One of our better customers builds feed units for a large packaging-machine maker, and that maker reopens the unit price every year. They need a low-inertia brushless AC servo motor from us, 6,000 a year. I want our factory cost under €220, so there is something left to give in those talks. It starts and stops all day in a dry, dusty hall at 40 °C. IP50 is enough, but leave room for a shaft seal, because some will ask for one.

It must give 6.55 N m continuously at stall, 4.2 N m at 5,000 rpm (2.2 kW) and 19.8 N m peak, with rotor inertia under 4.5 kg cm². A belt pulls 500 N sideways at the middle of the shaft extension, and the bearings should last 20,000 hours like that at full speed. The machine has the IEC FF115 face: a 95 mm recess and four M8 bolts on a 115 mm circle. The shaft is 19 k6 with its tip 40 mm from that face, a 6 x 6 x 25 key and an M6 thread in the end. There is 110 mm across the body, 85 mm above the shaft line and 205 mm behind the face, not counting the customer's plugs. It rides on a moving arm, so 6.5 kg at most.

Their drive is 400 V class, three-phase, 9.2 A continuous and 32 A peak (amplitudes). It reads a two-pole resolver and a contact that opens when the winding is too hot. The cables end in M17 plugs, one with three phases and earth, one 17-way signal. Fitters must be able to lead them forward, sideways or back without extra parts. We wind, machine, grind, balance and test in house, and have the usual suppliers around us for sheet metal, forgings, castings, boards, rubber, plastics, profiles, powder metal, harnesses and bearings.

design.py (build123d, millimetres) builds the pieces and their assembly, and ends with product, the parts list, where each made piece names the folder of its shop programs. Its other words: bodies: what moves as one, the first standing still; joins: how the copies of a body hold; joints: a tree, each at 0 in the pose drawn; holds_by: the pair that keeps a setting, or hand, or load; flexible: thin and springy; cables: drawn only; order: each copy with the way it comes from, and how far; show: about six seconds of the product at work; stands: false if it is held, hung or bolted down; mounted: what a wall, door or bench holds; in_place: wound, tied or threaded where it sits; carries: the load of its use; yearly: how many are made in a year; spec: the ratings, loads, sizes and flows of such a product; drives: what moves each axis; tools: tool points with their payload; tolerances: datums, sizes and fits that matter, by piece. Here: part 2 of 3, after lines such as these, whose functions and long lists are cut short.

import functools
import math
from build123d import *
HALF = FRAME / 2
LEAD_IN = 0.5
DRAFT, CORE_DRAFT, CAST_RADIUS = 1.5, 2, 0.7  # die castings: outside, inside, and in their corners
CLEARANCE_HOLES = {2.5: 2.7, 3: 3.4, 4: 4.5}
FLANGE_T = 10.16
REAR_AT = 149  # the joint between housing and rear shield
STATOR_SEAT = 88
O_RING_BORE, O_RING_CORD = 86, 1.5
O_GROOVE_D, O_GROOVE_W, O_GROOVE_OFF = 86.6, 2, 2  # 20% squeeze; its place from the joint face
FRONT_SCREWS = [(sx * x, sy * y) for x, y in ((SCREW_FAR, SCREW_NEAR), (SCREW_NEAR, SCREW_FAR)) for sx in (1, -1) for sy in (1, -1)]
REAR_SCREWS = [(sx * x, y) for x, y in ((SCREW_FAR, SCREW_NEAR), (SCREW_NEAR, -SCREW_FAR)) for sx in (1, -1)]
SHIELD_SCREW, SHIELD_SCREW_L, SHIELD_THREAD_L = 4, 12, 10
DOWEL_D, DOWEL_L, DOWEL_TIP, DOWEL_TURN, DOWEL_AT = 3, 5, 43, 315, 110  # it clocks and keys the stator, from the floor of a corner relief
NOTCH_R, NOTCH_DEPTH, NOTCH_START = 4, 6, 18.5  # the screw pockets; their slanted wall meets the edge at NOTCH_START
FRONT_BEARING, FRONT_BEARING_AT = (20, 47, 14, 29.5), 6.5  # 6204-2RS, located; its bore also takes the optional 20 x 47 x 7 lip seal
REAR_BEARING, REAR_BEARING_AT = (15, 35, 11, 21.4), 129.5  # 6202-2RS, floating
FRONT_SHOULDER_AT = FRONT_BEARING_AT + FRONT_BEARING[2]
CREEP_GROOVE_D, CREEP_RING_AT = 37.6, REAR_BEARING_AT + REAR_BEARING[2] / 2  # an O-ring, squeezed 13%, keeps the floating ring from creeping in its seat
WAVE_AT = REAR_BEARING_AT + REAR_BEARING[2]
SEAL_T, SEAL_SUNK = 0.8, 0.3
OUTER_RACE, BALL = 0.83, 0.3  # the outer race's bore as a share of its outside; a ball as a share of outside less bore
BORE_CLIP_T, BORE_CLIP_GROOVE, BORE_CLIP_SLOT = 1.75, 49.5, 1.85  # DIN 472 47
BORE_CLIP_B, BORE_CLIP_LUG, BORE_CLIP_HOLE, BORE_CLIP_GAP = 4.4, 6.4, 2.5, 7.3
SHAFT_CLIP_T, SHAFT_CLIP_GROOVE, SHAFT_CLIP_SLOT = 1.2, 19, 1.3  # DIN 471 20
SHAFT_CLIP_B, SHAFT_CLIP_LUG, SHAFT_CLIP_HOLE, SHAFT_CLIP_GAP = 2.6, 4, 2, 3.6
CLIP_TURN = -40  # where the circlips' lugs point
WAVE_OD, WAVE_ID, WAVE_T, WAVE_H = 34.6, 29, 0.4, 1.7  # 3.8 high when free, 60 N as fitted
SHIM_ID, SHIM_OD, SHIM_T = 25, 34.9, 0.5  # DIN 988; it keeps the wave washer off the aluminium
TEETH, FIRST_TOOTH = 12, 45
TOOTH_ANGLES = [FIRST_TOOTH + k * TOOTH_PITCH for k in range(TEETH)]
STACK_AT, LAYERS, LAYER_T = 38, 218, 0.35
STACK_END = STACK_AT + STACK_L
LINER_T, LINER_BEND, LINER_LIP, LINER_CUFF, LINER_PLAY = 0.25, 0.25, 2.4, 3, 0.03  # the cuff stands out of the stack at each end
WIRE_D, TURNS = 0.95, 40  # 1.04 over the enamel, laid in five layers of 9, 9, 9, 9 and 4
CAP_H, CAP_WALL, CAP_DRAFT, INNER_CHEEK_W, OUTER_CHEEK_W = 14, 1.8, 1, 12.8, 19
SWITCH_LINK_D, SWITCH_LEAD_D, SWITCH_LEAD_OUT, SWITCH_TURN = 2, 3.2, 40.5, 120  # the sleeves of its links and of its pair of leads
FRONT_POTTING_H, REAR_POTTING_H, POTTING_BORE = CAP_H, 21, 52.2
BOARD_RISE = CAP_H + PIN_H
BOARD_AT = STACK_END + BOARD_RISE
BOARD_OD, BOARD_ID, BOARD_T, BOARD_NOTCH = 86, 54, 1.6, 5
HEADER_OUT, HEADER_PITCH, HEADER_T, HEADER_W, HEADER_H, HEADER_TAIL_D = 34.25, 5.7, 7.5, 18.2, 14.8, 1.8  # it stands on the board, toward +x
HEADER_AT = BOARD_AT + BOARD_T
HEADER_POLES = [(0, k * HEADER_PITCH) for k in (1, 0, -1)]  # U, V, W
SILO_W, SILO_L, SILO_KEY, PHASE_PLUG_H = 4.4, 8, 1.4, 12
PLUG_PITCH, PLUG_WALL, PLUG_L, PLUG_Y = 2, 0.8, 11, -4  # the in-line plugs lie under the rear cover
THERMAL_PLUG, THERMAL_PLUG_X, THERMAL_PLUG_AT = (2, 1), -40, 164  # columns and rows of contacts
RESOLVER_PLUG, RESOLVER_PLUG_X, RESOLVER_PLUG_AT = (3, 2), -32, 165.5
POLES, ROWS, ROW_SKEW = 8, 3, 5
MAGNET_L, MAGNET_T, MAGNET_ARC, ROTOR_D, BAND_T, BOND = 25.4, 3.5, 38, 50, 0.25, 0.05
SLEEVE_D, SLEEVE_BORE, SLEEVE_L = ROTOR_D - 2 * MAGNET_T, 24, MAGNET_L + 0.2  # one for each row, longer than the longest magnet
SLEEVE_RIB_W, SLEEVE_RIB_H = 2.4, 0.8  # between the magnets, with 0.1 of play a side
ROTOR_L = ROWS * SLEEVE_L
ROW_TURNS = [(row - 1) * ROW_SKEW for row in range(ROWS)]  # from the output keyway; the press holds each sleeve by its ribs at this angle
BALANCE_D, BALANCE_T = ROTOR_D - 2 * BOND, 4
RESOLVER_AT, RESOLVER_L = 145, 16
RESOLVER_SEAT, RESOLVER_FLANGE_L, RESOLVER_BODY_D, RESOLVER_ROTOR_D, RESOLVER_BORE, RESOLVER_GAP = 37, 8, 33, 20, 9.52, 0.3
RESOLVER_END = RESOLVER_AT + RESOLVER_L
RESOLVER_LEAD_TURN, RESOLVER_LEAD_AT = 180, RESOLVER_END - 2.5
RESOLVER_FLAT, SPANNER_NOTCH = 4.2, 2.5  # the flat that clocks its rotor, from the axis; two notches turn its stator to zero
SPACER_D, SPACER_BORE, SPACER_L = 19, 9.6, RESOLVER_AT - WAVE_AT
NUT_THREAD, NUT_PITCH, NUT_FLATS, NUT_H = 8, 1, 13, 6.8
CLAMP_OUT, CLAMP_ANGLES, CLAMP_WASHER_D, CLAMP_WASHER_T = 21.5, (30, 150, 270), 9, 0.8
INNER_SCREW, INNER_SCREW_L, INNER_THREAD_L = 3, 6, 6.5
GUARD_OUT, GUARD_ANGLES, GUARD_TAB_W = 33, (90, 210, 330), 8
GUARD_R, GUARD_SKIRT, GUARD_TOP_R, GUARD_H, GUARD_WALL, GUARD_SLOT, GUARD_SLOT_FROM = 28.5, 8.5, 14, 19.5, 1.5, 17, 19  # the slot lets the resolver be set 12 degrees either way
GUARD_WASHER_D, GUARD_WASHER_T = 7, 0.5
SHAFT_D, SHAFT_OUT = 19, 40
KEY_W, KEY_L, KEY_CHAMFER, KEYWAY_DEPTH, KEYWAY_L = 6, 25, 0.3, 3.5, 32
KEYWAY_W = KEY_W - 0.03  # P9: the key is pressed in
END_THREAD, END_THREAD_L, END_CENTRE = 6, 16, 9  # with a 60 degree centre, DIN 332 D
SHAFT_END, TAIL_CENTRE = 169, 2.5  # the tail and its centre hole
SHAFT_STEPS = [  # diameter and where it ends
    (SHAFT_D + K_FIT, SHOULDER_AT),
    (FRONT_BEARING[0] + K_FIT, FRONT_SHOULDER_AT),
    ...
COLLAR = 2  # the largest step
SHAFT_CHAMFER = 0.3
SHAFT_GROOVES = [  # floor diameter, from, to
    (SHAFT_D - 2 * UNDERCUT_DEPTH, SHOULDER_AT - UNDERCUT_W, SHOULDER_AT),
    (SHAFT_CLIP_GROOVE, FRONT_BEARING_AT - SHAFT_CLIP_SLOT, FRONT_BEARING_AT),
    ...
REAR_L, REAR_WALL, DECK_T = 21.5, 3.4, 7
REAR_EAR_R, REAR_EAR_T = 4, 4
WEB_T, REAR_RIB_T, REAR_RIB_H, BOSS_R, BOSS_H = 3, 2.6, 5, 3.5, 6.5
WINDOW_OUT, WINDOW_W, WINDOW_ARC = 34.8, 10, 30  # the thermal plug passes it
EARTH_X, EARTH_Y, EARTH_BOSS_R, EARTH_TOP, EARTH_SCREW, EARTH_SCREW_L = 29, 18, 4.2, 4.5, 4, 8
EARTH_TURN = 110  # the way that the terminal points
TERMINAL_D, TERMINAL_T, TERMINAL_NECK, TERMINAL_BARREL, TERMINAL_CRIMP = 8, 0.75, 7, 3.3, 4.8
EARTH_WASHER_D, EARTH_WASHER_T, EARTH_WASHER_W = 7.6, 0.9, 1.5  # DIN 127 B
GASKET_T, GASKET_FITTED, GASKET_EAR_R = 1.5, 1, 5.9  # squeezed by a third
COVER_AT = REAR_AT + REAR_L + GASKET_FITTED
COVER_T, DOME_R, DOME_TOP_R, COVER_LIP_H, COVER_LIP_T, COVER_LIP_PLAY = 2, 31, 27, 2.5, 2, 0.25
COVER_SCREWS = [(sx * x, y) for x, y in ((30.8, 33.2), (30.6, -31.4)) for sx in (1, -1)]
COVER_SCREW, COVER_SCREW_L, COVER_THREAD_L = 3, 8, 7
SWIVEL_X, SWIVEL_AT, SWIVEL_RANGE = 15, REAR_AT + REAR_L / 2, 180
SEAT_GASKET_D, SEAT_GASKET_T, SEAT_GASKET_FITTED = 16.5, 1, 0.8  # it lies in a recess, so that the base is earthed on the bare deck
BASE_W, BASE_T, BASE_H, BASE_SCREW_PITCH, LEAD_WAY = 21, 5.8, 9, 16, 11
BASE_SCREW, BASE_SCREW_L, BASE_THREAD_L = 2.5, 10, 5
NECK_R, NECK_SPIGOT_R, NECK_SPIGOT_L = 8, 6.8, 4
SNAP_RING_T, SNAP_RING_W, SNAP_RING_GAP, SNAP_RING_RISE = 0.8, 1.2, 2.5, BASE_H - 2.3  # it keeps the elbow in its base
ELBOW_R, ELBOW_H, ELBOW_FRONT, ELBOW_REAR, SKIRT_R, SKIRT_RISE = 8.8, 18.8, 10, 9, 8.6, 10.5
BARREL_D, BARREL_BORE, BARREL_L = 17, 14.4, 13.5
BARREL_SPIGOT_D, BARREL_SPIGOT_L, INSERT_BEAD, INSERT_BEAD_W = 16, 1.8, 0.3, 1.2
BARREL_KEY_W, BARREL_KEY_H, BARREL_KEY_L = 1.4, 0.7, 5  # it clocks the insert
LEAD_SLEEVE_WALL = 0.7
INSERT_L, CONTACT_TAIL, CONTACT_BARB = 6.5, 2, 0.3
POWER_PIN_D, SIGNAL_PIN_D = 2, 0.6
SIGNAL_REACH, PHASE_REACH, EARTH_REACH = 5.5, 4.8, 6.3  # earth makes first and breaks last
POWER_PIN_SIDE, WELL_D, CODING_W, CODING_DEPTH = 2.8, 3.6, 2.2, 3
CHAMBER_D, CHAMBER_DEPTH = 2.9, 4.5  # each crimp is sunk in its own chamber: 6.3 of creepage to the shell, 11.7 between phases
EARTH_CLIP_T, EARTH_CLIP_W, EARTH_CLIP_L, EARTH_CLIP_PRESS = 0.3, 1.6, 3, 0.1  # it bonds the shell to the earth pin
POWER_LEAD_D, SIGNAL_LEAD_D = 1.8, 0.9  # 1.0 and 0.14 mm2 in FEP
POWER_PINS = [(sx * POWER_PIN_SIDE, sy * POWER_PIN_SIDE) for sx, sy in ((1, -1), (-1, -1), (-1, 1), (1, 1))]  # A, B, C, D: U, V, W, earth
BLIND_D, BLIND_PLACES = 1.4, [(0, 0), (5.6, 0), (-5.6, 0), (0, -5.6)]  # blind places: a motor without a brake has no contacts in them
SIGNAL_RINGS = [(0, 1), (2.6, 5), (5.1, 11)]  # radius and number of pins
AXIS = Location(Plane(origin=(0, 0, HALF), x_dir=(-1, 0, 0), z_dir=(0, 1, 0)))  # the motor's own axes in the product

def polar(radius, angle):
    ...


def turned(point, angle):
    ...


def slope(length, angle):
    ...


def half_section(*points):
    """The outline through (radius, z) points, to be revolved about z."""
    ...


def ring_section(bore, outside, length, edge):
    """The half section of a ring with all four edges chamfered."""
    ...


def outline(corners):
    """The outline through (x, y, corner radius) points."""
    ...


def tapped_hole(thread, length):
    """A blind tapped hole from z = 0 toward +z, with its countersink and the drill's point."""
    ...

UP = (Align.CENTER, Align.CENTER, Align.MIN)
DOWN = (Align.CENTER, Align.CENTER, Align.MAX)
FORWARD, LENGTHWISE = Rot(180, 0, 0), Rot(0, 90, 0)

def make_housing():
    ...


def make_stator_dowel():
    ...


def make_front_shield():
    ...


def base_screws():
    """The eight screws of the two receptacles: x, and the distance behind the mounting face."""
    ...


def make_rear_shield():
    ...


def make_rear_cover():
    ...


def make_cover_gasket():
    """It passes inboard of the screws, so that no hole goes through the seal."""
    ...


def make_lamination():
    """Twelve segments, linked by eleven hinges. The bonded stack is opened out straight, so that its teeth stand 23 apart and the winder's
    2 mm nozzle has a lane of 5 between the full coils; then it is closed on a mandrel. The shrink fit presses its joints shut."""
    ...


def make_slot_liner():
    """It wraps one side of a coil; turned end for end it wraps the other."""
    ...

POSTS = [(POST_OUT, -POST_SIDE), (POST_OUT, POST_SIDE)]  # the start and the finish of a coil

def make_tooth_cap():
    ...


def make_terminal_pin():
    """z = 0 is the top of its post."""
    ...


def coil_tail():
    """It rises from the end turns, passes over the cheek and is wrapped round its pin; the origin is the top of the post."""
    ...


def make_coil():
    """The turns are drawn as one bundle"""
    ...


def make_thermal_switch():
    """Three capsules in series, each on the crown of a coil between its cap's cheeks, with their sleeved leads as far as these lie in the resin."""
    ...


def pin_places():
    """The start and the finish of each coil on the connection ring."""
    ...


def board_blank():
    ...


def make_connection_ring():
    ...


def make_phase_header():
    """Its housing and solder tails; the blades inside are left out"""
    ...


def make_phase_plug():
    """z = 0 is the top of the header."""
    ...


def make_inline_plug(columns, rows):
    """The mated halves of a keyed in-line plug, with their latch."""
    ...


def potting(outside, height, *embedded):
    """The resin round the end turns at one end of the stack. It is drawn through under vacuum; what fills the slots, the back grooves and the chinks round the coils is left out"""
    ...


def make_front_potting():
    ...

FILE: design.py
def make_rear_potting():
    """It also takes in the foot of the header, the connection ring, the terminal pins, the coils' tails and the thermal switch."""
    posts = [Rot(0, 0, angle) * Pos(*post, CAP_H) for angle in TOOTH_ANGLES for post in POSTS]
    return potting(STATOR_SEAT, REAR_POTTING_H, (make_phase_header(), [Pos(HEADER_OUT, 0, BOARD_RISE + BOARD_T)]), (board_blank(), [Pos(0, 0, BOARD_RISE)]),
                   (make_terminal_pin(), posts), (coil_tail(), posts), (make_thermal_switch(), [Pos()]))


# ================================================================ rotor; the key and the resolver's flat lie toward +x
def shaft_profile(stock=()):
    """(radius, z) from tip to tail, each step with its lead-in; stock: what is left on some steps for grinding."""
    points, start = [], -SHAFT_OUT
    for k, (diameter, end) in enumerate(SHAFT_STEPS):
        left = dict(stock).get(k, 0)
        radius, edge = diameter / 2 + left, left + (LEAD_IN if k in (0, len(SHAFT_STEPS) - 1) else SHAFT_CHAMFER)
        points += [(radius - edge, start), (radius, start + edge)] if k <= COLLAR else [(radius, start)]
        points += [(radius, end - edge), (radius - edge, end)] if k >= COLLAR else [(radius, end)]
        start = end
    return points


def make_shaft():
    with BuildPart() as shaft:
        revolve(half_section((0, -SHAFT_OUT), *shaft_profile(), (0, SHAFT_END)))
        for floor, start, end in SHAFT_GROOVES:
            revolve(half_section((floor / 2, start), (floor / 2 + 2, start), (floor / 2 + 2, end), (floor / 2, end)), mode=Mode.SUBTRACT)
        with Locations((0, 0, -SHAFT_OUT)):
            add(tapped_hole(END_THREAD, END_THREAD_L), mode=Mode.SUBTRACT)
            Cone(END_CENTRE / 2, 0, slope(END_CENTRE / 2, 60), align=UP, mode=Mode.SUBTRACT)
        revolve(half_section((0, SHAFT_END), (TAIL_CENTRE / 2, SHAFT_END), (0, SHAFT_END - slope(TAIL_CENTRE / 2, 60))), mode=Mode.SUBTRACT)
        # the output keyway is open at the tip
        with BuildSketch(Plane.YZ.offset(SHAFT_D / 2 - KEYWAY_DEPTH)):
            with Locations((0, -SHAFT_OUT)):
                SlotOverall(2 * KEYWAY_L, KEYWAY_W, rotation=90)
        extrude(amount=KEY_W, mode=Mode.SUBTRACT)
        with Locations((RESOLVER_FLAT, 0, RESOLVER_AT - LEAD_IN)):
            Box(RESOLVER_BORE, RESOLVER_BORE, RESOLVER_L, align=(Align.MIN, Align.CENTER, Align.MIN), mode=Mode.SUBTRACT)
    return shaft.part


def sleeve_outline():
    """The magnets' seats and the ribs that locate them."""
    with BuildSketch() as flat:
        Circle(SLEEVE_D / 2)
        with PolarLocations(SLEEVE_D / 2, POLES, 180 / POLES):
            RectangleRounded(2 * SLEEVE_RIB_H, SLEEVE_RIB_W, 0.3)
    return flat.sketch


def make_rotor_sleeve():
    bore = SLEEVE_BORE / 2
    with BuildPart() as sleeve:
        extrude(sleeve_outline(), SLEEVE_L)
        revolve(half_section((0, 0), (bore + LEAD_IN, 0), (bore, LEAD_IN), (bore, SLEEVE_L - LEAD_IN), (bore + LEAD_IN, SLEEVE_L), (0, SLEEVE_L)), mode=Mode.SUBTRACT)
    return sleeve.part


def make_balancing_ring():
    with BuildPart() as ring:
        revolve(ring_section(SLEEVE_BORE, BALANCE_D, BALANCE_T, SHAFT_CHAMFER))
    return ring.part


def make_magnet():
    with BuildPart() as magnet:
        revolve(Rot(0, 0, -MAGNET_ARC / 2) * half_section((SLEEVE_D / 2 + BOND, 0), (ROTOR_D / 2, 0), (ROTOR_D / 2, MAGNET_L), (SLEEVE_D / 2 + BOND, MAGNET_L)), revolution_arc=MAGNET_ARC)
    return magnet.part


def make_rotor_band():
    with BuildPart() as band:
        Cylinder(ROTOR_D / 2 + BAND_T, ROTOR_L + 2 * BALANCE_T, align=UP)
        Hole(ROTOR_D / 2)
    return band.part


def make_output_key():
    with BuildPart() as key:
        Box(KEY_L, KEY_W, KEY_W, align=UP)
        chamfer(key.edges(), KEY_CHAMFER)
    return key.part


# ================================================================ bearings and what holds them
def ball_track(bore, outside, width, play):
    """The section of the ring that the balls sweep."""
    with BuildSketch(Plane.XZ) as track, Locations(((bore + outside) / 4, width / 2)):
        Circle(BALL * (outside - bore) / 2 + play)
    return track.sketch


def make_inner_ring(bore, outside, width, shoulder):
    with BuildPart() as ring:
        revolve(ring_section(bore, shoulder, width, 0.4))
        revolve(ball_track(bore, outside, width, 0.02), mode=Mode.SUBTRACT)
    return ring.part


def make_outer_ring(bore, outside, width, shoulder):
    """The outer race; its balls are drawn as the ring that they sweep"""
    with BuildPart() as ring:
        revolve(ring_section(OUTER_RACE * outside, outside, width, 0.3))
        revolve(ball_track(bore, outside, width, 0))
    return ring.part


def make_bearing_seal(bore, outside, width, shoulder):
    with BuildPart() as seal:
        revolve(ring_section(shoulder + 0.1, OUTER_RACE * outside, SEAL_T, 0.2))
    return seal.part


def make_shaft_circlip():
    inner, across = SHAFT_CLIP_GROOVE / 2, (SHAFT_CLIP_GAP + SHAFT_CLIP_LUG) / 2
    down = math.sqrt((inner + SHAFT_CLIP_LUG - SHAFT_CLIP_HOLE) ** 2 - across**2)
    with BuildPart() as ring:
        with BuildSketch() as flat:
            with Locations((0, 0.2 * SHAFT_CLIP_B)):
                Circle(inner + 0.8 * SHAFT_CLIP_B)  # off centre: the ring thins toward its lugs
            with Locations((-across, -0.6 * inner), (across, -0.6 * inner)):
                Rectangle(SHAFT_CLIP_LUG, inner + SHAFT_CLIP_LUG, align=(Align.CENTER, Align.MAX))
            Circle(inner + SHAFT_CLIP_LUG, mode=Mode.INTERSECT)
            Circle(inner, mode=Mode.SUBTRACT)
            Rectangle(SHAFT_CLIP_GAP, inner + 2 * SHAFT_CLIP_LUG, align=(Align.CENTER, Align.MAX), mode=Mode.SUBTRACT)
            fillet(flat.vertices(), 0.15 * SHAFT_CLIP_B)
            with Locations((-across, -down), (across, -down)):
                Circle(SHAFT_CLIP_HOLE / 2, mode=Mode.SUBTRACT)
        extrude(amount=SHAFT_CLIP_T)
    return ring.part


def make_bore_circlip():
    outer = BORE_CLIP_GROOVE / 2
    reach, across = outer - BORE_CLIP_LUG + BORE_CLIP_HOLE, BORE_CLIP_GAP / 2 + BORE_CLIP_HOLE
    turn = math.asin(across / reach)
    with BuildPart() as ring:
        with BuildSketch() as flat:
            Circle(outer + BORE_CLIP_B)
            with Locations((0, -0.2 * BORE_CLIP_B)):
                Circle(outer - 0.8 * BORE_CLIP_B, mode=Mode.SUBTRACT)
            with Locations(Rot(0, 0, math.degrees(turn))), Locations((-BORE_CLIP_GAP / 4, -outer)):
                Rectangle(2 * BORE_CLIP_HOLE + BORE_CLIP_GAP / 2, 2 * BORE_CLIP_LUG)
            mirror(about=Plane.YZ)
            Circle(outer, mode=Mode.INTERSECT)
            Rectangle(BORE_CLIP_GAP, 2 * outer, align=(Align.CENTER, Align.MAX), mode=Mode.SUBTRACT)
            fillet(flat.vertices(), 0.2 * BORE_CLIP_B)
            with Locations(*[(side * across, -reach * math.cos(turn)) for side in (-1, 1)]):
                Circle(BORE_CLIP_HOLE / 2, mode=Mode.SUBTRACT)
        extrude(amount=BORE_CLIP_T)
    return ring.part


def make_wave_washer():
    wave = (WAVE_H - WAVE_T) / 2
    rims = [Edge.make_spline([(*polar(d / 2, a), wave + wave * math.cos(math.radians(3 * a))) for a in range(0, 360, 10)], periodic=True) for d in (WAVE_ID, WAVE_OD)]
    with BuildPart() as washer:
        extrude(Face.make_surface_from_curves(*rims), amount=WAVE_T, dir=(0, 0, 1))
    return washer.part


def make_o_ring(bore):
    with BuildPart() as ring:
        Torus((bore + O_RING_CORD) / 2, O_RING_CORD / 2)
    return ring.part


# ================================================================ resolver
def make_resolver_stator():
    bore, flange, body = RESOLVER_ROTOR_D / 2 + RESOLVER_GAP, RESOLVER_SEAT / 2 - 0.015, RESOLVER_BODY_D / 2
    with BuildPart() as stator:
        revolve(half_section((bore, 0), (flange - 0.3, 0), (flange, 0.3), (flange, RESOLVER_FLANGE_L), (body, RESOLVER_FLANGE_L), (body, RESOLVER_L - LEAD_IN), (body - LEAD_IN, RESOLVER_L), (bore, RESOLVER_L)))
        with Locations((0, 0, RESOLVER_L)), PolarLocations(body, 2, RESOLVER_LEAD_TURN + 90):
            Box(2 * SPANNER_NOTCH, SPANNER_NOTCH, SPANNER_NOTCH, align=DOWN, mode=Mode.SUBTRACT)
    return stator.part


def make_resolver_rotor():
    """The wound core, and behind the groove the rotary transformer."""
    with BuildPart() as rotor:
        revolve(ring_section(RESOLVER_BORE, RESOLVER_ROTOR_D, RESOLVER_L, 0.3))
        revolve(half_section((RESOLVER_ROTOR_D / 2 - 2, 8), (RESOLVER_ROTOR_D, 8), (RESOLVER_ROTOR_D, 10), (RESOLVER_ROTOR_D / 2 - 2, 10)), mode=Mode.SUBTRACT)
        with Locations((RESOLVER_FLAT + 0.02, 0, LEAD_IN)):
            Box(1, RESOLVER_BORE / 2, RESOLVER_L - 2 * LEAD_IN, align=(Align.MIN, Align.CENTER, Align.MIN))  # the flat in its bore
    return rotor.part


def make_resolver_spacer():
    with BuildPart() as spacer:
        revolve(ring_section(SPACER_BORE, SPACER_D, SPACER_L, SHAFT_CHAMFER))
    return spacer.part


GUARD_SKIRT_R = GUARD_R - slope(GUARD_SKIRT, DRAFT)


def guard_room():
    wall = GUARD_WALL
    with BuildPart() as room:
        revolve(Plane.XZ * outline([(0, 0, 0), (GUARD_R - wall, 0, 0), (GUARD_SKIRT_R - wall, GUARD_SKIRT - wall / 2, 3 - wall), (GUARD_TOP_R - wall / 3, GUARD_H - wall, 3 - wall), (0, GUARD_H - wall, 0)]))
    return room.part


def make_resolver_guard():
    with BuildPart() as guard:
        with BuildSketch():
            with PolarLocations(GUARD_OUT - GUARD_TAB_W / 2, len(GUARD_ANGLES), GUARD_ANGLES[0]):
                SlotCenterToCenter(GUARD_TAB_W, GUARD_TAB_W)
        extrude(amount=GUARD_WALL, taper=DRAFT)
        revolve(Plane.XZ * outline([(0, 0, 0), (GUARD_R, 0, 0), (GUARD_SKIRT_R, GUARD_SKIRT, 3), (GUARD_TOP_R, GUARD_H, 3), (0, GUARD_H, 0)]))
        add(guard_room(), mode=Mode.SUBTRACT)
        # the slot for the resolver's leads
        with BuildSketch():
            with Locations(Rot(0, 0, RESOLVER_LEAD_TURN) * Pos(GUARD_R, 0)):
                RectangleRounded(2 * (GUARD_R - GUARD_SLOT_FROM), GUARD_SLOT, 3)
        extrude(amount=GUARD_H, taper=-DRAFT, mode=Mode.SUBTRACT)
        with Locations(*[polar(GUARD_OUT, angle) for angle in GUARD_ANGLES]):
            Hole(CLEARANCE_HOLES[INNER_SCREW] / 2)
    return guard.part


# ================================================================ receptacles; the swivel axis is y and the mouth faces -z
DECK = Plane.XZ.reverse()  # its normal is +y
EARTH_CLIP = Pos(*POWER_PINS[3], -CHAMBER_DEPTH) * Rot(0, 0, 45)


def make_receptacle_gasket():
    with BuildPart() as gasket:
        with BuildSketch(DECK):
            Circle(SEAT_GASKET_D / 2)
            Circle(LEAD_WAY / 2 + LEAD_IN, mode=Mode.SUBTRACT)
        extrude(amount=SEAT_GASKET_T)
    return gasket.part


def make_lead_sleeve():
    """It lines the hole in the deck; its rim lies inside the gasket."""
    outside, rim, bore = LEAD_WAY / 2, LEAD_WAY / 2 + LEAD_IN, LEAD_WAY / 2 - LEAD_SLEEVE_WALL
    with BuildPart() as sleeve:
        revolve(outline([(bore, -DECK_T, 0.3), (outside, -DECK_T, 0.3), (outside, -LEAD_IN, 0), (rim, 0, 0), (rim, SEAT_GASKET_FITTED, 0), (bore, SEAT_GASKET_FITTED, 0.3)]), Axis.Y)
    return sleeve.part


def snap_ring_section(play):
    with BuildSketch() as section, Locations((NECK_SPIGOT_R, SNAP_RING_RISE)):
        Rectangle(SNAP_RING_W + play, SNAP_RING_T + play)
    return section.sketch


def make_snap_ring():
    with BuildPart() as ring:
        revolve(snap_ring_section(0), Axis.Y)
        Box(SNAP_RING_GAP, 2 * BASE_H, BASE_W, align=UP, mode=Mode.SUBTRACT)
    return ring.part


def make_receptacle_base():
    with BuildPart() as base:
        with BuildSketch(DECK):
            RectangleRounded(BASE_W, BASE_W, 2.5)
        extrude(amount=BASE_H)
        with Locations(DECK):
            Cone(NECK_R + 1.6 * BASE_H, NECK_R + 0.2, BASE_H, align=UP, mode=Mode.INTERSECT)
            Hole(LEAD_WAY / 2)
            Cylinder(SEAT_GASKET_D / 2 + 0.8, SEAT_GASKET_FITTED, align=UP, mode=Mode.SUBTRACT)
            with GridLocations(BASE_SCREW_PITCH, BASE_SCREW_PITCH, 2, 2):
                Hole(CLEARANCE_HOLES[BASE_SCREW] / 2)
        with BuildSketch(DECK.offset(BASE_T)):
            with PolarLocations(BASE_SCREW_PITCH / math.sqrt(2) + 2, 4, 45):
                SlotCenterToCenter(4, 5.1)  # room for the screw heads
        extrude(amount=BASE_H, mode=Mode.SUBTRACT)
        with Locations(DECK.offset(BASE_H)):
            Cylinder(NECK_SPIGOT_R + 0.03, NECK_SPIGOT_L, align=DOWN, mode=Mode.SUBTRACT)
        revolve(snap_ring_section(0.04), Axis.Y, mode=Mode.SUBTRACT)
    return base.part


def make_receptacle_elbow():
    spigot = BASE_H - NECK_SPIGOT_L
    with BuildPart() as elbow:
        with Locations((0, ELBOW_H, -ELBOW_FRONT)):
            Cylinder(ELBOW_R, ELBOW_FRONT + 2 * ELBOW_REAR, align=UP)
        chamfer(elbow.edges().sort_by(Axis.Z)[0], 0.4)
        # its back is round about the swivel's axis, and runs down into a skirt above the waist
        with BuildSketch(Plane((0, BASE_H, -ELBOW_FRONT), x_dir=(1, 0, 0), z_dir=(0, 1, 0))):
            SlotCenterToCenter(2 * ELBOW_FRONT, 2 * ELBOW_REAR, rotation=90)
        extrude(amount=ELBOW_H + ELBOW_R, mode=Mode.INTERSECT)
        revolve(outline([(0, spigot, 0), (NECK_SPIGOT_R, spigot, 0), (NECK_SPIGOT_R, BASE_H, 0), (NECK_R, BASE_H, 0), (NECK_R, SKIRT_RISE - 0.6, 0), (SKIRT_R, SKIRT_RISE, 0),
                         (SKIRT_R, ELBOW_H, 0), (0, ELBOW_H, 0)]), Axis.Y)
        revolve(snap_ring_section(0.04), Axis.Y, mode=Mode.SUBTRACT)
        # the lead way flares into the cross bore, so that the leads twist over no sharp edge
        revolve(outline([(0, 0, 0), (LEAD_WAY / 2, 0, 0), (LEAD_WAY / 2, SKIRT_RISE, 4), (BARREL_BORE / 2 - 0.4, SKIRT_RISE + 2.5, 2), (BARREL_BORE / 2 - 0.4, ELBOW_H, 0), (0, ELBOW_H, 0)]), Axis.Y, mode=Mode.SUBTRACT)
        with Locations((0, ELBOW_H, -ELBOW_FRONT)):
            Cylinder(BARREL_BORE / 2, ELBOW_FRONT + 3, align=UP, mode=Mode.SUBTRACT)
            Cylinder(BARREL_SPIGOT_D / 2 - 0.015, BARREL_SPIGOT_L, align=UP, mode=Mode.SUBTRACT)
    return elbow.part


def barrel_key(play):
    """The rib along the top of the barrel's bore, or the groove for it."""
    with BuildPart() as key, Locations((0, BARREL_BORE / 2 - BARREL_KEY_H - play, -BARREL_KEY_L - play)):
        Box(BARREL_KEY_W + 2 * play, BARREL_KEY_H + INSERT_BEAD + 0.1 + 2 * play, BARREL_KEY_L + BARREL_SPIGOT_L + 10 * play, align=(Align.CENTER, Align.MIN, Align.MIN))
    return key.part


def insert_bead():
    """It clicks into a groove of the barrel."""
    return half_section((BARREL_BORE / 2 - 1, 0), (BARREL_BORE / 2 + INSERT_BEAD, 0), (BARREL_BORE / 2 + INSERT_BEAD, -INSERT_BEAD_W), (BARREL_BORE / 2 - 1, -INSERT_BEAD_W))


def make_receptacle_barrel():
    """The M17 x 1 mouth with its quick-lock flutes, the plug's O-ring groove and a collar; z = 0 is the elbow's front."""
    bore, radius = BARREL_BORE / 2, BARREL_D / 2
    with BuildPart() as barrel:
        revolve(half_section((bore, BARREL_SPIGOT_L), (bore, 0.4 - BARREL_L), (bore + 0.4, -BARREL_L), (radius - 0.4, -BARREL_L), (radius, 0.4 - BARREL_L), (radius, -3.6), (radius - 0.7, -3.6),
                             (radius - 0.7, -2), (radius, -2), (radius, 0), (BARREL_SPIGOT_D / 2, 0), (BARREL_SPIGOT_D / 2, BARREL_SPIGOT_L)))
        revolve(insert_bead(), mode=Mode.SUBTRACT)
        add(barrel_key(0))
        with Locations((0, 0, -3.6)), PolarLocations(radius, 6, 30):
            Box(1, 2.2, BARREL_L - 5.6, align=DOWN, mode=Mode.SUBTRACT)
    return barrel.part


def signal_pins():
    return [polar(radius, 90 + 360 * k / count) for radius, count in SIGNAL_RINGS for k in range(count)]


def make_power_insert():
    """It shrouds the pins up to the mouth, and its coding groove lets the plug in one way only."""
    bore, lip = BARREL_BORE / 2, BARREL_D / 2 - 0.6
    with BuildPart() as insert:
        revolve(half_section((0, CONTACT_TAIL), (bore, CONTACT_TAIL), (bore, -BARREL_L), (lip, -BARREL_L), (lip - 0.3, -BARREL_L - 0.8), (bore - 0.5, -BARREL_L - 0.8), (bore - 0.7, 0.5 - BARREL_L), (0, 0.5 - BARREL_L)))
        revolve(insert_bead())
        add(barrel_key(0.03), mode=Mode.SUBTRACT)
        with Locations((0, bore - CODING_DEPTH, -INSERT_L)):
            Box(CODING_W, CODING_DEPTH, BARREL_L, align=(Align.CENTER, Align.MIN, Align.MAX), mode=Mode.SUBTRACT)
        with Locations(*POWER_PINS):
            Hole(POWER_PIN_D / 2)
            with Locations((0, 0, -CHAMBER_DEPTH)):
                Cylinder(CHAMBER_D / 2, BARREL_L, align=UP, mode=Mode.SUBTRACT)
        for places, well in ((POWER_PINS, WELL_D), (BLIND_PLACES, BLIND_D)):
            with Locations(*[(x, y, -INSERT_L) for x, y in places]):
                Cylinder(well / 2, BARREL_L, align=DOWN, mode=Mode.SUBTRACT)
        with Locations(EARTH_CLIP):
            Box(bore, EARTH_CLIP_W + 0.1, BARREL_L, align=(Align.MIN, Align.CENTER, Align.MIN), mode=Mode.SUBTRACT)
    return insert.part


def make_earth_clip():
    """A hairpin spring between the earth pin's crimp barrel and the shell; x runs outward from the pin."""
    inner, outer = POWER_PIN_D / 2 + CONTACT_BARB, BARREL_BORE / 2 - math.hypot(*POWER_PINS[3]) + EARTH_CLIP_PRESS
    with BuildPart() as clip:
        with BuildSketch(Plane.XZ):
            with BuildLine():
                FilletPolyline((inner + EARTH_CLIP_T / 2, EARTH_CLIP_L), (inner + EARTH_CLIP_T / 2, EARTH_CLIP_T / 2), (outer - EARTH_CLIP_T / 2, EARTH_CLIP_T / 2), (outer - EARTH_CLIP_T / 2, EARTH_CLIP_L), radius=0.7)
            trace(line_width=EARTH_CLIP_T)
        extrude(amount=EARTH_CLIP_W / 2, both=True)
    return clip.part


def make_feedback_insert():
    with BuildPart() as insert:
        Cylinder(BARREL_BORE / 2, INSERT_L, align=DOWN)
        revolve(insert_bead())
        add(barrel_key(0.03), mode=Mode.SUBTRACT)
        with Locations((0, BARREL_BORE / 2 - 0.7, -INSERT_L)):
            Box(1.6, 1.2, SIGNAL_REACH, align=DOWN)  # the coding key
        with Locations(*signal_pins()):
            Hole(SIGNAL_PIN_D / 2)
    return insert.part


def make_contact(diameter, reach, sunk=0):
    """A pin with its crimp barrel behind, or sunk into, the insert, and the barb that clicks in before it."""
    with BuildPart() as contact:
        with Locations((0, 0, -sunk)):
            Cylinder(diameter / 2, INSERT_L + reach - sunk, align=DOWN)
            fillet(contact.edges().sort_by(Axis.Z)[0], 0.4 * diameter)
            Cylinder(diameter / 2 + CONTACT_BARB, CONTACT_TAIL, align=UP)
        with Locations((0, 0, -INSERT_L)):
            Cone(diameter / 2, diameter / 2 + CONTACT_BARB, 3 * CONTACT_BARB, align=DOWN)
    return contact.part


# ================================================================ fasteners; a screw's shank points to -z
def make_cap_screw(thread, length):
    head, socket = {2.5: (4.5, 2), 3: (5.5, 2.5), 4: (7, 3)}[thread]
    radius, tip, edge = thread / 2, 0.12 * thread, 0.1 * thread
    with BuildPart() as screw:
        revolve(half_section((0, -length), (radius - tip, -length), (radius, tip - length), (radius, 0), (head / 2, 0), (head / 2, thread - edge), (head / 2 - edge, thread), (0, thread)))
        with BuildSketch(Plane.XY.offset(thread)):
            RegularPolygon(socket / 2, 6, major_radius=False)
        extrude(amount=-0.55 * thread, mode=Mode.SUBTRACT)
    return screw.part


def make_cover_screw():
    head, height, socket, radius = 5.7, 1.65, 2, COVER_SCREW / 2
    with BuildPart() as screw:
        with BuildSketch(Plane.XZ):
            with BuildLine():
                Polyline((1.15, height), (0, height), (0, -COVER_SCREW_L), (radius - 0.35, -COVER_SCREW_L), (radius, 0.35 - COVER_SCREW_L), (radius, 0), (head / 2, 0), (head / 2, 0.25))
                RadiusArc((head / 2, 0.25), (1.15, height), -3.3)
            make_face()
        revolve()
        with BuildSketch(Plane.XY.offset(height)):
            RegularPolygon(socket / 2, 6, major_radius=False)
        extrude(amount=-1.05, mode=Mode.SUBTRACT)
    return screw.part


def make_washer(bore, outside, thickness):
    with BuildPart() as washer:
        Cylinder(outside / 2, thickness, align=UP)
        Hole(bore / 2)
    return washer.part


def make_earth_washer():
    with BuildPart() as washer:
        add(make_washer(EARTH_WASHER_D - 2 * EARTH_WASHER_W, EARTH_WASHER_D, EARTH_WASHER_T))
        with Locations(Location((EARTH_WASHER_D / 2, 0, EARTH_WASHER_T / 2), (30, 0, 0))):
            Box(EARTH_WASHER_D / 2, 0.3, 4 * EARTH_WASHER_T, mode=Mode.SUBTRACT)  # the slanting split
    return washer.part


def make_resolver_nut():
    flats, corner = NUT_FLATS / 2, NUT_FLATS / math.sqrt(3)
    with BuildPart() as nut:
        with BuildSketch():
            RegularPolygon(corner, 6)
        extrude(amount=NUT_H)
        revolve(half_section((NUT_THREAD / 2, 0), (flats - 0.05, 0), (corner + 0.1, 0.8), (corner + 0.1, NUT_H - 0.8), (flats - 0.05, NUT_H), (NUT_THREAD / 2, NUT_H)), mode=Mode.INTERSECT)
    return nut.part


def make_earth_terminal():
    with BuildPart() as terminal:
        with BuildSketch():
            Circle(TERMINAL_D / 2)
            Rectangle(TERMINAL_NECK - 0.2, 0.85 * TERMINAL_BARREL, align=(Align.MIN, Align.CENTER))
            Circle(EARTH_SCREW / 2 + 0.15, mode=Mode.SUBTRACT)
        extrude(amount=TERMINAL_T)
        with BuildSketch(Plane.YZ.offset(TERMINAL_NECK - TERMINAL_T)), Locations((0, TERMINAL_BARREL / 2)):
            Circle(TERMINAL_BARREL / 2)
            Circle(TERMINAL_BARREL / 2 - TERMINAL_T, mode=Mode.SUBTRACT)
        extrude(amount=TERMINAL_CRIMP)
    return terminal.part


# ================================================================ where the pieces stand
def station(depth, turn=0):
    """On the motor's axis, so far behind the mounting face and turned about it."""
    return AXIS * Pos(0, 0, depth) * Rot(0, 0, turn)


def beside(place, depth, turn=0):
    return AXIS * Pos(*place, depth) * Rot(0, 0, turn)


UPRIGHT = Rot(-90, 0, 0) * Rot(0, 0, 90)
POWER, FEEDBACK = (AXIS * Pos(x, HALF, SWIVEL_AT) for x in (SWIVEL_X, -SWIVEL_X))
MOUTH = Pos(0, ELBOW_H, -ELBOW_FRONT)

if __name__ == "__main__":
    lamination, liner, cap, coil, magnet = make_lamination(), make_slot_liner(), make_tooth_cap(), make_coil(), make_magnet()
    ring, o_ring, shield_screw, inner_screw = make_balancing_ring(), make_o_ring(O_RING_BORE), make_cap_screw(SHIELD_SCREW, SHIELD_SCREW_L), make_cap_screw(INNER_SCREW, INNER_SCREW_L)
    front_seal, rear_seal = make_bearing_seal(*FRONT_BEARING), make_bearing_seal(*REAR_BEARING)
    seat_gasket, base, snap_ring, elbow, barrel = make_receptacle_gasket(), make_receptacle_base(), make_snap_ring(), make_receptacle_elbow(), make_receptacle_barrel()
    terminal_pin, sleeve, power_pin, signal_pin = make_terminal_pin(), make_rotor_sleeve(), make_contact(POWER_PIN_D, PHASE_REACH, CHAMBER_DEPTH), make_contact(SIGNAL_PIN_D, SIGNAL_REACH)
    base_screw, cover_screw = make_cap_screw(BASE_SCREW, BASE_SCREW_L), make_cover_screw()
    clamp, lead_sleeve = make_washer(INNER_SCREW + 0.2, CLAMP_WASHER_D, CLAMP_WASHER_T), make_lead_sleeve()
    guard_washer = make_washer(INNER_SCREW + 0.2, GUARD_WASHER_D, GUARD_WASHER_T)
    clamp_at, tab_at, earth_at = RESOLVER_AT + RESOLVER_FLANGE_L, REAR_AT + WEB_T + GUARD_WALL, REAR_AT + EARTH_TOP
    assembly = Compound(children=[
        station(FLANGE_T) * make_housing(),  # Housing-1
        station(0) * make_front_shield(),  # Front shield-1
        station(REAR_AT) * make_rear_shield(),  # Rear shield-1
        station(COVER_AT) * make_rear_cover(),  # Rear cover-1
        station(COVER_AT - (GASKET_T + GASKET_FITTED) / 2) * make_cover_gasket(),  # Cover gasket-1
        station(FLANGE_T + O_GROOVE_OFF + O_GROOVE_W / 2) * o_ring,  # O-ring-1
        station(REAR_AT - O_GROOVE_OFF - O_GROOVE_W / 2) * o_ring,  # O-ring-2
        *[beside(place, NOTCH_DEPTH) * FORWARD * shield_screw for place in FRONT_SCREWS],  # Front screw
        *[beside(place, REAR_AT + REAR_EAR_T) * shield_screw for place in REAR_SCREWS],  # Rear screw
        *[beside(place, COVER_AT + COVER_T) * cover_screw for place in COVER_SCREWS],  # Cover screw
        *[station(STACK_AT + k * LAYER_T, FIRST_TOOTH) * lamination for k in range(LAYERS)],  # Lamination
        station(DOWEL_AT, DOWEL_TURN) * Pos(DOWEL_TIP, 0) * LENGTHWISE * make_stator_dowel(),  # Stator dowel-1
        *[station(STACK_AT - LINER_CUFF, angle) * liner for angle in TOOTH_ANGLES],  # Slot liner
        *[station(STACK_END + LINER_CUFF, angle) * FORWARD * liner for angle in TOOTH_ANGLES],  # Slot liner
        *[station(STACK_AT, angle) * FORWARD * cap for angle in TOOTH_ANGLES],  # Tooth cap
        *[station(STACK_END, angle) * cap for angle in TOOTH_ANGLES],  # Tooth cap
        *[station(STACK_AT, angle) * coil for angle in TOOTH_ANGLES],  # Coil
        *[beside(place, STACK_END + CAP_H) * terminal_pin for pair in pin_places() for place in pair],  # Terminal pin
        station(STACK_AT) * FORWARD * make_front_potting(),  # Front potting-1
        station(STACK_END) * make_rear_potting(),  # Rear potting-1
        station(STACK_END) * make_thermal_switch(),  # Thermal switch-1
        station(BOARD_AT) * make_connection_ring(),  # Connection ring-1
        beside((HEADER_OUT, 0), HEADER_AT) * make_phase_header(),  # Phase header-1
        beside((HEADER_OUT, 0), HEADER_AT + HEADER_H) * make_phase_plug(),  # Phase plug-1
        beside((THERMAL_PLUG_X, PLUG_Y), THERMAL_PLUG_AT) * UPRIGHT * make_inline_plug(*THERMAL_PLUG),  # Thermal plug-1
        beside((RESOLVER_PLUG_X, PLUG_Y), RESOLVER_PLUG_AT) * UPRIGHT * make_inline_plug(*RESOLVER_PLUG),  # Resolver plug-1
        station(0) * make_shaft(),  # Shaft-1
        beside((SHAFT_D / 2 - KEYWAY_DEPTH, 0), KEY_L / 2 - SHAFT_OUT) * LENGTHWISE * make_output_key(),  # Output key-1
        *[station(STACK_AT + row * SLEEVE_L, turn) * sleeve for row, turn in enumerate(ROW_TURNS)],  # Rotor sleeve
        *[station(depth) * ring for depth in (STACK_AT - BALANCE_T, STACK_AT + ROTOR_L)],  # Balancing ring
        *[station(STACK_AT + (row + 0.5) * SLEEVE_L - MAGNET_L / 2, k * 360 / POLES + turn) * magnet for row, turn in enumerate(ROW_TURNS) for k in range(POLES)],  # Magnet
        station(STACK_AT - BALANCE_T) * make_rotor_band(),  # Rotor band-1
        station(FRONT_BEARING_AT) * make_inner_ring(*FRONT_BEARING),  # Front bearing inner ring-1
        station(FRONT_BEARING_AT) * make_outer_ring(*FRONT_BEARING),  # Front bearing outer ring-1
        *[station(depth) * front_seal for depth in (FRONT_BEARING_AT + SEAL_SUNK, FRONT_SHOULDER_AT - SEAL_SUNK - SEAL_T)],  # Front bearing seal
        station(REAR_BEARING_AT) * make_inner_ring(*REAR_BEARING),  # Rear bearing inner ring-1
        station(REAR_BEARING_AT) * make_outer_ring(*REAR_BEARING),  # Rear bearing outer ring-1
        *[station(depth) * rear_seal for depth in (REAR_BEARING_AT + SEAL_SUNK, WAVE_AT - SEAL_SUNK - SEAL_T)],  # Rear bearing seal
        station(FRONT_BEARING_AT - BORE_CLIP_T, CLIP_TURN + 90) * make_bore_circlip(),  # Bore circlip-1
        station(FRONT_BEARING_AT - SHAFT_CLIP_T, CLIP_TURN + 90) * make_shaft_circlip(),  # Shaft circlip-1
        station(WAVE_AT) * make_wave_washer(),  # Wave washer-1
        station(WAVE_AT + WAVE_H) * make_washer(SHIM_ID, SHIM_OD, SHIM_T),  # Shim-1
        station(CREEP_RING_AT) * make_o_ring(REAR_BEARING[1]),  # Bearing O-ring-1
        station(WAVE_AT) * make_resolver_spacer(),  # Resolver spacer-1
        station(RESOLVER_AT) * make_resolver_rotor(),  # Resolver rotor-1
        station(RESOLVER_AT) * make_resolver_stator(),  # Resolver stator-1
        station(RESOLVER_END) * make_resolver_nut(),  # Resolver nut-1
        *[beside(polar(CLAMP_OUT, angle), clamp_at) * clamp for angle in CLAMP_ANGLES],  # Clamp washer
        *[beside(polar(CLAMP_OUT, angle), clamp_at + CLAMP_WASHER_T) * inner_screw for angle in CLAMP_ANGLES],  # Clamp screw
        station(REAR_AT + WEB_T) * make_resolver_guard(),  # Resolver guard-1
        *[beside(polar(GUARD_OUT, angle), tab_at) * guard_washer for angle in GUARD_ANGLES],  # Guard washer
        *[beside(polar(GUARD_OUT, angle), tab_at + GUARD_WASHER_T) * inner_screw for angle in GUARD_ANGLES],  # Guard screw
        beside((EARTH_X, EARTH_Y), earth_at, EARTH_TURN) * make_earth_terminal(),  # Earth terminal-1
        beside((EARTH_X, EARTH_Y), earth_at + TERMINAL_T) * make_earth_washer(),  # Earth washer-1
        beside((EARTH_X, EARTH_Y), earth_at + TERMINAL_T + EARTH_WASHER_T) * make_cap_screw(EARTH_SCREW, EARTH_SCREW_L),  # Earth screw-1
        *[place * Pos(0, (SEAT_GASKET_FITTED - SEAT_GASKET_T) / 2, 0) * seat_gasket for place in (POWER, FEEDBACK)],  # Receptacle gasket
        *[place * lead_sleeve for place in (POWER, FEEDBACK)],  # Lead sleeve
        POWER * base,  # Power base-1
        POWER * snap_ring,  # Power snap ring-1
        POWER * elbow,  # Power elbow-1
        POWER * MOUTH * barrel,  # Power barrel-1
        POWER * MOUTH * make_power_insert(),  # Power insert-1
        *[POWER * MOUTH * Pos(*place) * power_pin for place in POWER_PINS[:3]],  # Power pin
        POWER * MOUTH * Pos(*POWER_PINS[3]) * make_contact(POWER_PIN_D, EARTH_REACH, CHAMBER_DEPTH),  # Earth pin-1
        POWER * MOUTH * EARTH_CLIP * make_earth_clip(),  # Earth clip-1
        FEEDBACK * base,  # Feedback base-1
        FEEDBACK * snap_ring,  # Feedback snap ring-1
        FEEDBACK * elbow,  # Feedback elbow-1
        FEEDBACK * MOUTH * barrel,  # Feedback barrel-1
        FEEDBACK * MOUTH * make_feedback_insert(),  # Feedback insert-1
        *[FEEDBACK * MOUTH * Pos(*place) * signal_pin for place in signal_pins()],  # Signal pin
        *[beside((x, HALF + BASE_T), z) * Rot(-90, 0, 0) * base_screw for x, z in base_screws()],  # Receptacle screw
    ])


# ================================================================ the product
def copies(piece, first, last):
    return [f"{piece}-{k}" for k in range(first, last + 1)]


def point(x, y, depth):
    """A place in the motor's own axes, in the product's."""
    return [-x, depth, HALF + y]


def way(x, y, z):
    return [-x, z, y]


FRONT, REAR, ABOVE, BELOW = way(0, 0, -1), way(0, 0, 1), way(0, 1, 0), way(0, -1, 0)
BLACK = "#2a2523 paint"
FRONT_6204, REAR_6202 = (f"deep-groove ball bearing {size}, C3, FKM seals, grease for 150 C" for size in ("6204-2RS, 20 x 47 x 14", "6202-2RS, 15 x 35 x 11"))
RESOLVER = "frameless brushless resolver size 15, 2 poles, 7 V 10 kHz, ratio 0.5, flatted bore"
POWER_RECEPTACLE = "M17 swivelling angle receptacle, power, keyed, 3 pins and a leading earth pin that is bonded to the shell, 2 mm, 630 V 26 A, with friction detent"
FEEDBACK_RECEPTACLE = "M17 swivelling angle receptacle, signal, keyed, 17 pins, 63 V 3.6 A, with friction detent"
LAMINATIONS, MAGNETS, COILS = copies("Lamination", 1, LAYERS), copies("Magnet", 1, ROWS * POLES), copies("Coil", 1, TEETH)
FRONT_CAPS, REAR_CAPS, LINERS = copies("Tooth cap", 1, TEETH), copies("Tooth cap", TEETH + 1, 2 * TEETH), copies("Slot liner", 1, 2 * TEETH)
TERMINAL_PINS, SLEEVES = copies("Terminal pin", 1, 2 * TEETH), copies("Rotor sleeve", 1, ROWS)
POWER_HEAD = ["Power elbow-1", "Power snap ring-1", "Power barrel-1", "Power insert-1", *copies("Power pin", 1, 3), "Earth pin-1", "Earth clip-1"]
FEEDBACK_HEAD = ["Feedback elbow-1", "Feedback snap ring-1", "Feedback barrel-1", "Feedback insert-1", *copies("Signal pin", 1, len(signal_pins()))]


def bearing_copies(which):
    return [f"{which} bearing outer ring-1", f"{which} bearing inner ring-1", *copies(f"{which} bearing seal", 1, 2)]


def into_receptacle(side, head, pin, spread, sunk=0):
    """A lead's way up through the deck and round the elbow to its contact."""
    x, y = side * SWIVEL_X + pin[0], HALF + ELBOW_H + pin[1]
    rise_x, rise_at, tail_at = side * SWIVEL_X + spread * pin[0], SWIVEL_AT + spread * pin[1], SWIVEL_AT - ELBOW_FRONT + CONTACT_TAIL
    return [["frame", point(rise_x, HALF - DECK_T, rise_at), ABOVE], [head, point(rise_x, y - (rise_at - tail_at), rise_at), ABOVE],
            *[[head, point(x, y, at), FRONT] for at in sorted({tail_at, tail_at - sunk}, reverse=True)]]


def round_room(out, angle, depth, sense):
    """A point of a lead that runs round the resolver guard, anticlockwise or, with sense -1, clockwise."""
    return ["frame", point(*polar(out, angle), depth), way(*polar(sense, angle + 90), 0)]


def phase_lead(k, colour):
    """From the phase plug, in a bow that lets it be pulled, to its pin."""
    y, top, bend, out = HEADER_POLES[k][1], HEADER_AT + HEADER_H + PHASE_PLUG_H, 4 * POWER_LEAD_D, HEADER_OUT + (0, -2.2, 2.2)[k]
    return {"name": f"phase {'UVW'[k]}", "d": POWER_LEAD_D, "finish": f"{colour} plastic", "through": [
        ["frame", point(HEADER_OUT, y, top), REAR], *[["frame", point(out, pole + bend, top + bend), ABOVE] for pole in sorted({y, HEADER_PITCH})],
        round_room(out, 45, top + bend - 1, 1), *into_receptacle(1, "power elbow", POWER_PINS[k], 0.8, CHAMBER_DEPTH)]}


def earth_lead():
    x, y = polar(TERMINAL_NECK - TERMINAL_T + TERMINAL_CRIMP, EARTH_TURN)
    return {"name": "earth", "d": POWER_LEAD_D, "finish": "#7fb52a plastic", "through": [
        ["frame", point(EARTH_X + x, EARTH_Y + y, REAR_AT + EARTH_TOP + TERMINAL_BARREL / 2), way(*polar(1, EARTH_TURN), 0)],
        *into_receptacle(1, "power elbow", POWER_PINS[3], 0.8, CHAMBER_DEPTH)]}


def into_plug(x, depth, plug_at):
    """Down beside an in-line plug and round a loop of slack into it."""
    loop = (plug_at - depth) / 2
    return [["frame", point(x, PLUG_Y, depth), BELOW], ["frame", point(x, PLUG_Y - loop, depth + loop), REAR], ["frame", point(x, PLUG_Y, plug_at), ABOVE]]


def resolver_leads(k, name, colour):
    """From the resolver through the guard's slot to the plug, and on to the receptacle."""
    column, row, outward = k % 3 - 1, k // 3 - 0.5, way(*polar(1, RESOLVER_LEAD_TURN), 0)
    x, depth, plug_at = RESOLVER_PLUG_X + column * PLUG_PITCH, RESOLVER_LEAD_AT - 1.2 * row, RESOLVER_PLUG_AT + row * PLUG_PITCH
    return [{"name": f"{name} to plug", "d": SIGNAL_LEAD_D, "finish": f"{colour} plastic", "through": [
                *[["frame", point(*turned((out, 1.2 * column), RESOLVER_LEAD_TURN), depth), outward] for out in (RESOLVER_BODY_D / 2, GUARD_R - GUARD_WALL)], *into_plug(x, depth, plug_at)]},
            {"name": f"{name} to pin {k + 1}", "d": SIGNAL_LEAD_D, "finish": f"{colour} plastic", "through": [
                ["frame", point(x, PLUG_Y + PLUG_L, plug_at), ABOVE], round_room(-x, 140, plug_at - 1, -1), *into_receptacle(-1, "feedback elbow", signal_pins()[k], 0.7)]}]


def thermal_leads(side, pin):
    """From the switch's sleeve through a window to the plug, and on to the receptacle."""
    x, depth = THERMAL_PLUG_X + side * PLUG_PITCH / 2, (REAR_AT + THERMAL_PLUG_AT) / 2
    rising = [["frame", point(*turned((radius, -0.6 * side), SWITCH_TURN), at), REAR] for radius, at in ((SWITCH_LEAD_OUT, STACK_END + REAR_POTTING_H + 2), (WINDOW_OUT, REAR_AT))]
    return [{"name": "thermal switch to plug", "d": SIGNAL_LEAD_D, "finish": "white plastic", "through": [
                *rising, round_room(-x - 3, 140, depth, 1), *into_plug(x, depth, THERMAL_PLUG_AT)]},
            {"name": f"thermal plug to pin {pin}", "d": SIGNAL_LEAD_D, "finish": "white plastic", "through": [
                ["frame", point(x, PLUG_Y + PLUG_L, THERMAL_PLUG_AT), ABOVE], round_room(-x - 3, 140, THERMAL_PLUG_AT - 1, -1), *into_receptacle(-1, "feedback elbow", signal_pins()[pin - 1], 0.7)]}]


def put(names, side, travel):
    return {"put": [names] if isinstance(names, str) else names, "from": side, "travel": travel}


def fit(drawn, z, nominal, under, over):
    """A round seat on a piece's axis, with its limits about the nominal size."""
    return {"at": [0, drawn / 2, z], "size": [round(nominal + limit - drawn, 3) for limit in (under, over)]}


def level(radius, z):
    """A face that sets the wave washer's room or the resolver's overlap."""
    return {"at": [0, radius, z], "place": 0.05}


product = {
    "name": "Brushless AC servo motor, 115 mm frame",
    "yearly": 6000,
    "pieces": {
        "Housing": {"folder": "housing", "material": "aluminium 6063-T6", "finish": BLACK},
        "Front shield": {"folder": "front_shield", "material": "aluminium A380", "finish": "aluminium"},
        "Rear shield": {"folder": "rear_shield", "material": "aluminium A380", "finish": BLACK},
        "Rear cover": {"folder": "rear_cover", "material": "aluminium A380", "finish": BLACK},
        "Cover gasket": {"folder": "cover_gasket", "material": "foam", "finish": "black rubber"},  # closed-cell silicone sponge for 200 C
        "Lamination": {"folder": "lamination", "material": "electrical steel M270-35A", "finish": "steel"},
        "Slot liner": {"folder": "slot_liner", "material": "card", "finish": "white plastic", "flexible": True},  # aramid paper laminate for 180 C
        "Tooth cap": {"folder": "tooth_cap", "material": "PPS-GF40", "finish": "#e6d9b8 plastic"},
        "Connection ring": {"folder": "connection_ring", "material": "FR4", "finish": "green"},
        "Shaft": {"folder": "shaft", "material": "steel C45", "finish": "bright steel", "threads": [{"male": True, "d": NUT_THREAD, "pitch": NUT_PITCH, "from": [0, 0, RESOLVER_END], "to": [0, 0, SHAFT_END]}]},
        "Rotor sleeve": {"folder": "rotor_sleeve", "material": "sintered steel", "finish": "steel"},
        "Balancing ring": {"folder": "balancing_ring", "material": "stainless steel 303", "finish": "stainless steel"},
        "Resolver spacer": {"folder": "resolver_spacer", "material": "free-cutting steel 11SMnPb30", "finish": "blackened steel"},
        "Resolver guard": {"folder": "resolver_guard", "material": "PA6-GF30 V0", "finish": "grey plastic"},
        # Wire, resin and roving are bought by weight; they are wound, poured and cured here, and drawn as solid bodies
        "Coil": {"bought": f"enamelled copper winding wire {WIRE_D} mm, class 200, {TURNS} turns", "material": "copper", "finish": "copper", "grams": 52},
        "Front potting": {"bought": "ceramic-filled epoxy potting resin, class H", "material": "epoxy", "finish": "amber clear", "grams": 41},
        "Rear potting": {"bought": "ceramic-filled epoxy potting resin, class H", "material": "epoxy", "finish": "amber clear", "grams": 84},
        "Thermal switch": {"bought": "triple bimetal thermal switch for windings, opens at 140 C, 500 V 2.5 A, caps and lead sleeves of reinforced insulation, proved at 4 kV", "material": "steel",
                           "finish": "white plastic", "grams": 4},
        "Terminal pin": {"bought": "press-in terminal pin with collar and four-ribbed shank, 1.2 x 9, tinned brass", "material": "brass", "finish": "tin", "grams": 0.1},
        "Phase header": {"bought": "upright board header, 3 poles, keyed, 5.7 mm pitch, 600 V 23 A, 150 C", "material": "PPS-GF40", "finish": "black plastic", "grams": 3},
        "Phase plug": {"bought": "crimp plug, 3 poles, keyed and latched, 5.7 mm pitch, 600 V 23 A, 150 C", "material": "PA6-GF30 V0", "finish": "black plastic", "grams": 3},
        "Thermal plug": {"bought": "in-line plug and socket, 2 poles, keyed and latched, 2 mm pitch, 130 C", "material": "PA6-GF30 V0", "finish": "white plastic", "grams": 0.4},
        "Resolver plug": {"bought": "in-line plug and socket, 6 poles, keyed and latched, 2 mm pitch, 130 C", "material": "PA6-GF30 V0", "finish": "white plastic", "grams": 0.9},
        "Stator dowel": {"bought": f"ISO2338 {DOWEL_D}x{DOWEL_L}"},
        "Magnet": {"bought": f"NdFeB arc magnet N38UH, R25 x 3.5 x 25.4, {MAGNET_ARC} degrees, nickel plated", "material": "neodymium", "finish": "nickel", "grams": 10.1},  # magnetised on the banded rotor
        "Rotor band": {"bought": "aramid roving in epoxy", "material": "aramid", "finish": "#c9a832 plastic", "grams": 4.5, "flexible": True},  # limp while it is wound, stiff once cured
        "Output key": {"bought": "square-ended parallel key DIN6885 B 6 x 6 x 25, steel C45", "material": "steel C45", "finish": "bright steel", "grams": 7.06},
        "Front bearing inner ring": {"bought": FRONT_6204, "material": "bearing steel", "finish": "bright steel", "grams": 30},
        "Front bearing outer ring": {"bought": FRONT_6204, "material": "bearing steel", "finish": "bright steel", "grams": 74},
        "Front bearing seal": {"bought": FRONT_6204, "material": "rubber FKM", "finish": "black rubber", "grams": 1},
        "Rear bearing inner ring": {"bought": REAR_6202, "material": "bearing steel", "finish": "bright steel", "grams": 13},
        "Rear bearing outer ring": {"bought": REAR_6202, "material": "bearing steel", "finish": "bright steel", "grams": 31},
        "Rear bearing seal": {"bought": REAR_6202, "material": "rubber FKM", "finish": "black rubber", "grams": 0.5},
        "Bore circlip": {"bought": "bore circlip DIN 472 47 x 1.75, groove 49.5 x 1.85", "material": "spring steel", "finish": "blackened spring steel", "grams": 6.481, "flexible": True},
        "Shaft circlip": {"bought": "shaft circlip DIN 471 20 x 1.2, groove 19 x 1.3", "material": "spring steel", "finish": "blackened spring steel", "grams": 1.308, "flexible": True},
        "Wave washer": {"bought": "wave spring washer for bearing 6202, 34.6 x 29 x 0.4, 60 N", "material": "spring steel", "finish": "bright steel", "grams": 0.878, "flexible": True},
        "Shim": {"bought": "shim ring 25 x 35 x 0.5, steel, DIN 988", "material": "steel", "finish": "bright steel", "grams": 1.85},
        "O-ring": {"bought": f"ORING {O_RING_BORE}x{O_RING_CORD}", "material": "rubber FKM"},
        "Bearing O-ring": {"bought": f"ORING {REAR_BEARING[1]}x{O_RING_CORD}", "material": "rubber FKM"},
        "Resolver stator": {"bought": RESOLVER, "material": "steel and copper", "finish": "steel", "grams": 55},
        "Resolver rotor": {"bought": RESOLVER, "material": "steel and copper", "finish": "copper", "grams": 24},
        # The nut and all screws but the earth and receptacle screws are set with thread lock for 180 C, which is not drawn
        "Resolver nut": {"bought": f"ISO4032 M{NUT_THREAD}x{NUT_PITCH}"},
        "Clamp washer": {"bought": "large or penny washer ISO7093 M3, 9 x 0.8, zinc steel", "material": "steel", "finish": "zinc steel", "grams": 0.35},
        "Clamp screw": {"bought": f"ISO4762 M{INNER_SCREW}x{INNER_SCREW_L}"},
        "Guard washer": {"bought": f"ISO7089 M{INNER_SCREW}"},
        "Guard screw": {"bought": f"ISO4762 M{INNER_SCREW}x{INNER_SCREW_L}"},
        "Front screw": {"bought": f"ISO4762 M{SHIELD_SCREW}x{SHIELD_SCREW_L}", "finish": "zinc steel"},
        "Rear screw": {"bought": f"ISO4762 M{SHIELD_SCREW}x{SHIELD_SCREW_L}", "finish": "blackened steel"},
        "Cover screw": {"bought": f"ISO7380 M{COVER_SCREW}x{COVER_SCREW_L}", "finish": "blackened steel"},
        "Receptacle screw": {"bought": f"ISO4762 M{BASE_SCREW}x{BASE_SCREW_L}", "finish": "zinc steel"},
        "Earth screw": {"bought": f"ISO4762 M{EARTH_SCREW}x{EARTH_SCREW_L}"},
        "Earth washer": {"bought": "spring lock washer M4, DIN 127 B, 4.1 x 7.6 x 0.9", "material": "zinc steel", "finish": "zinc steel", "grams": 0.186},
        "Earth terminal": {"bought": "bare crimp ring terminal M4, 0.5-1.5 mm2", "material": "copper, tinned", "finish": "tin", "grams": 0.56},
        "Receptacle gasket": {"bought": "flat sealing ring for M17 receptacle, FKM, 12 x 16.5 x 1", "material": "rubber FKM", "finish": "black rubber", "grams": 0.2},
        "Lead sleeve": {"bought": "silicone sleeve grommet for an 11 mm hole, 7 long", "material": "silicone", "finish": "black rubber", "grams": 0.25},
        "Power base": {"bought": POWER_RECEPTACLE, "material": "zinc", "finish": BLACK, "grams": 13},
        "Power snap ring": {"bought": POWER_RECEPTACLE, "material": "spring steel", "finish": "bright steel", "grams": 0.3, "flexible": True},
        "Power elbow": {"bought": POWER_RECEPTACLE, "material": "zinc", "finish": BLACK, "grams": 16},
        "Power barrel": {"bought": POWER_RECEPTACLE, "material": "brass", "finish": "chrome", "grams": 6},
        "Power insert": {"bought": POWER_RECEPTACLE, "material": "PA6-GF30 V0", "finish": "#9c1c24 plastic", "grams": 2.5},
        "Power pin": {"bought": POWER_RECEPTACLE, "material": "brass", "finish": "gold", "grams": 0.27},
        "Earth pin": {"bought": POWER_RECEPTACLE, "material": "brass", "finish": "gold", "grams": 0.31},
        "Earth clip": {"bought": POWER_RECEPTACLE, "material": "phosphor bronze", "finish": "nickel", "grams": 0.03, "flexible": True},
        "Feedback base": {"bought": FEEDBACK_RECEPTACLE, "material": "zinc", "finish": BLACK, "grams": 13},
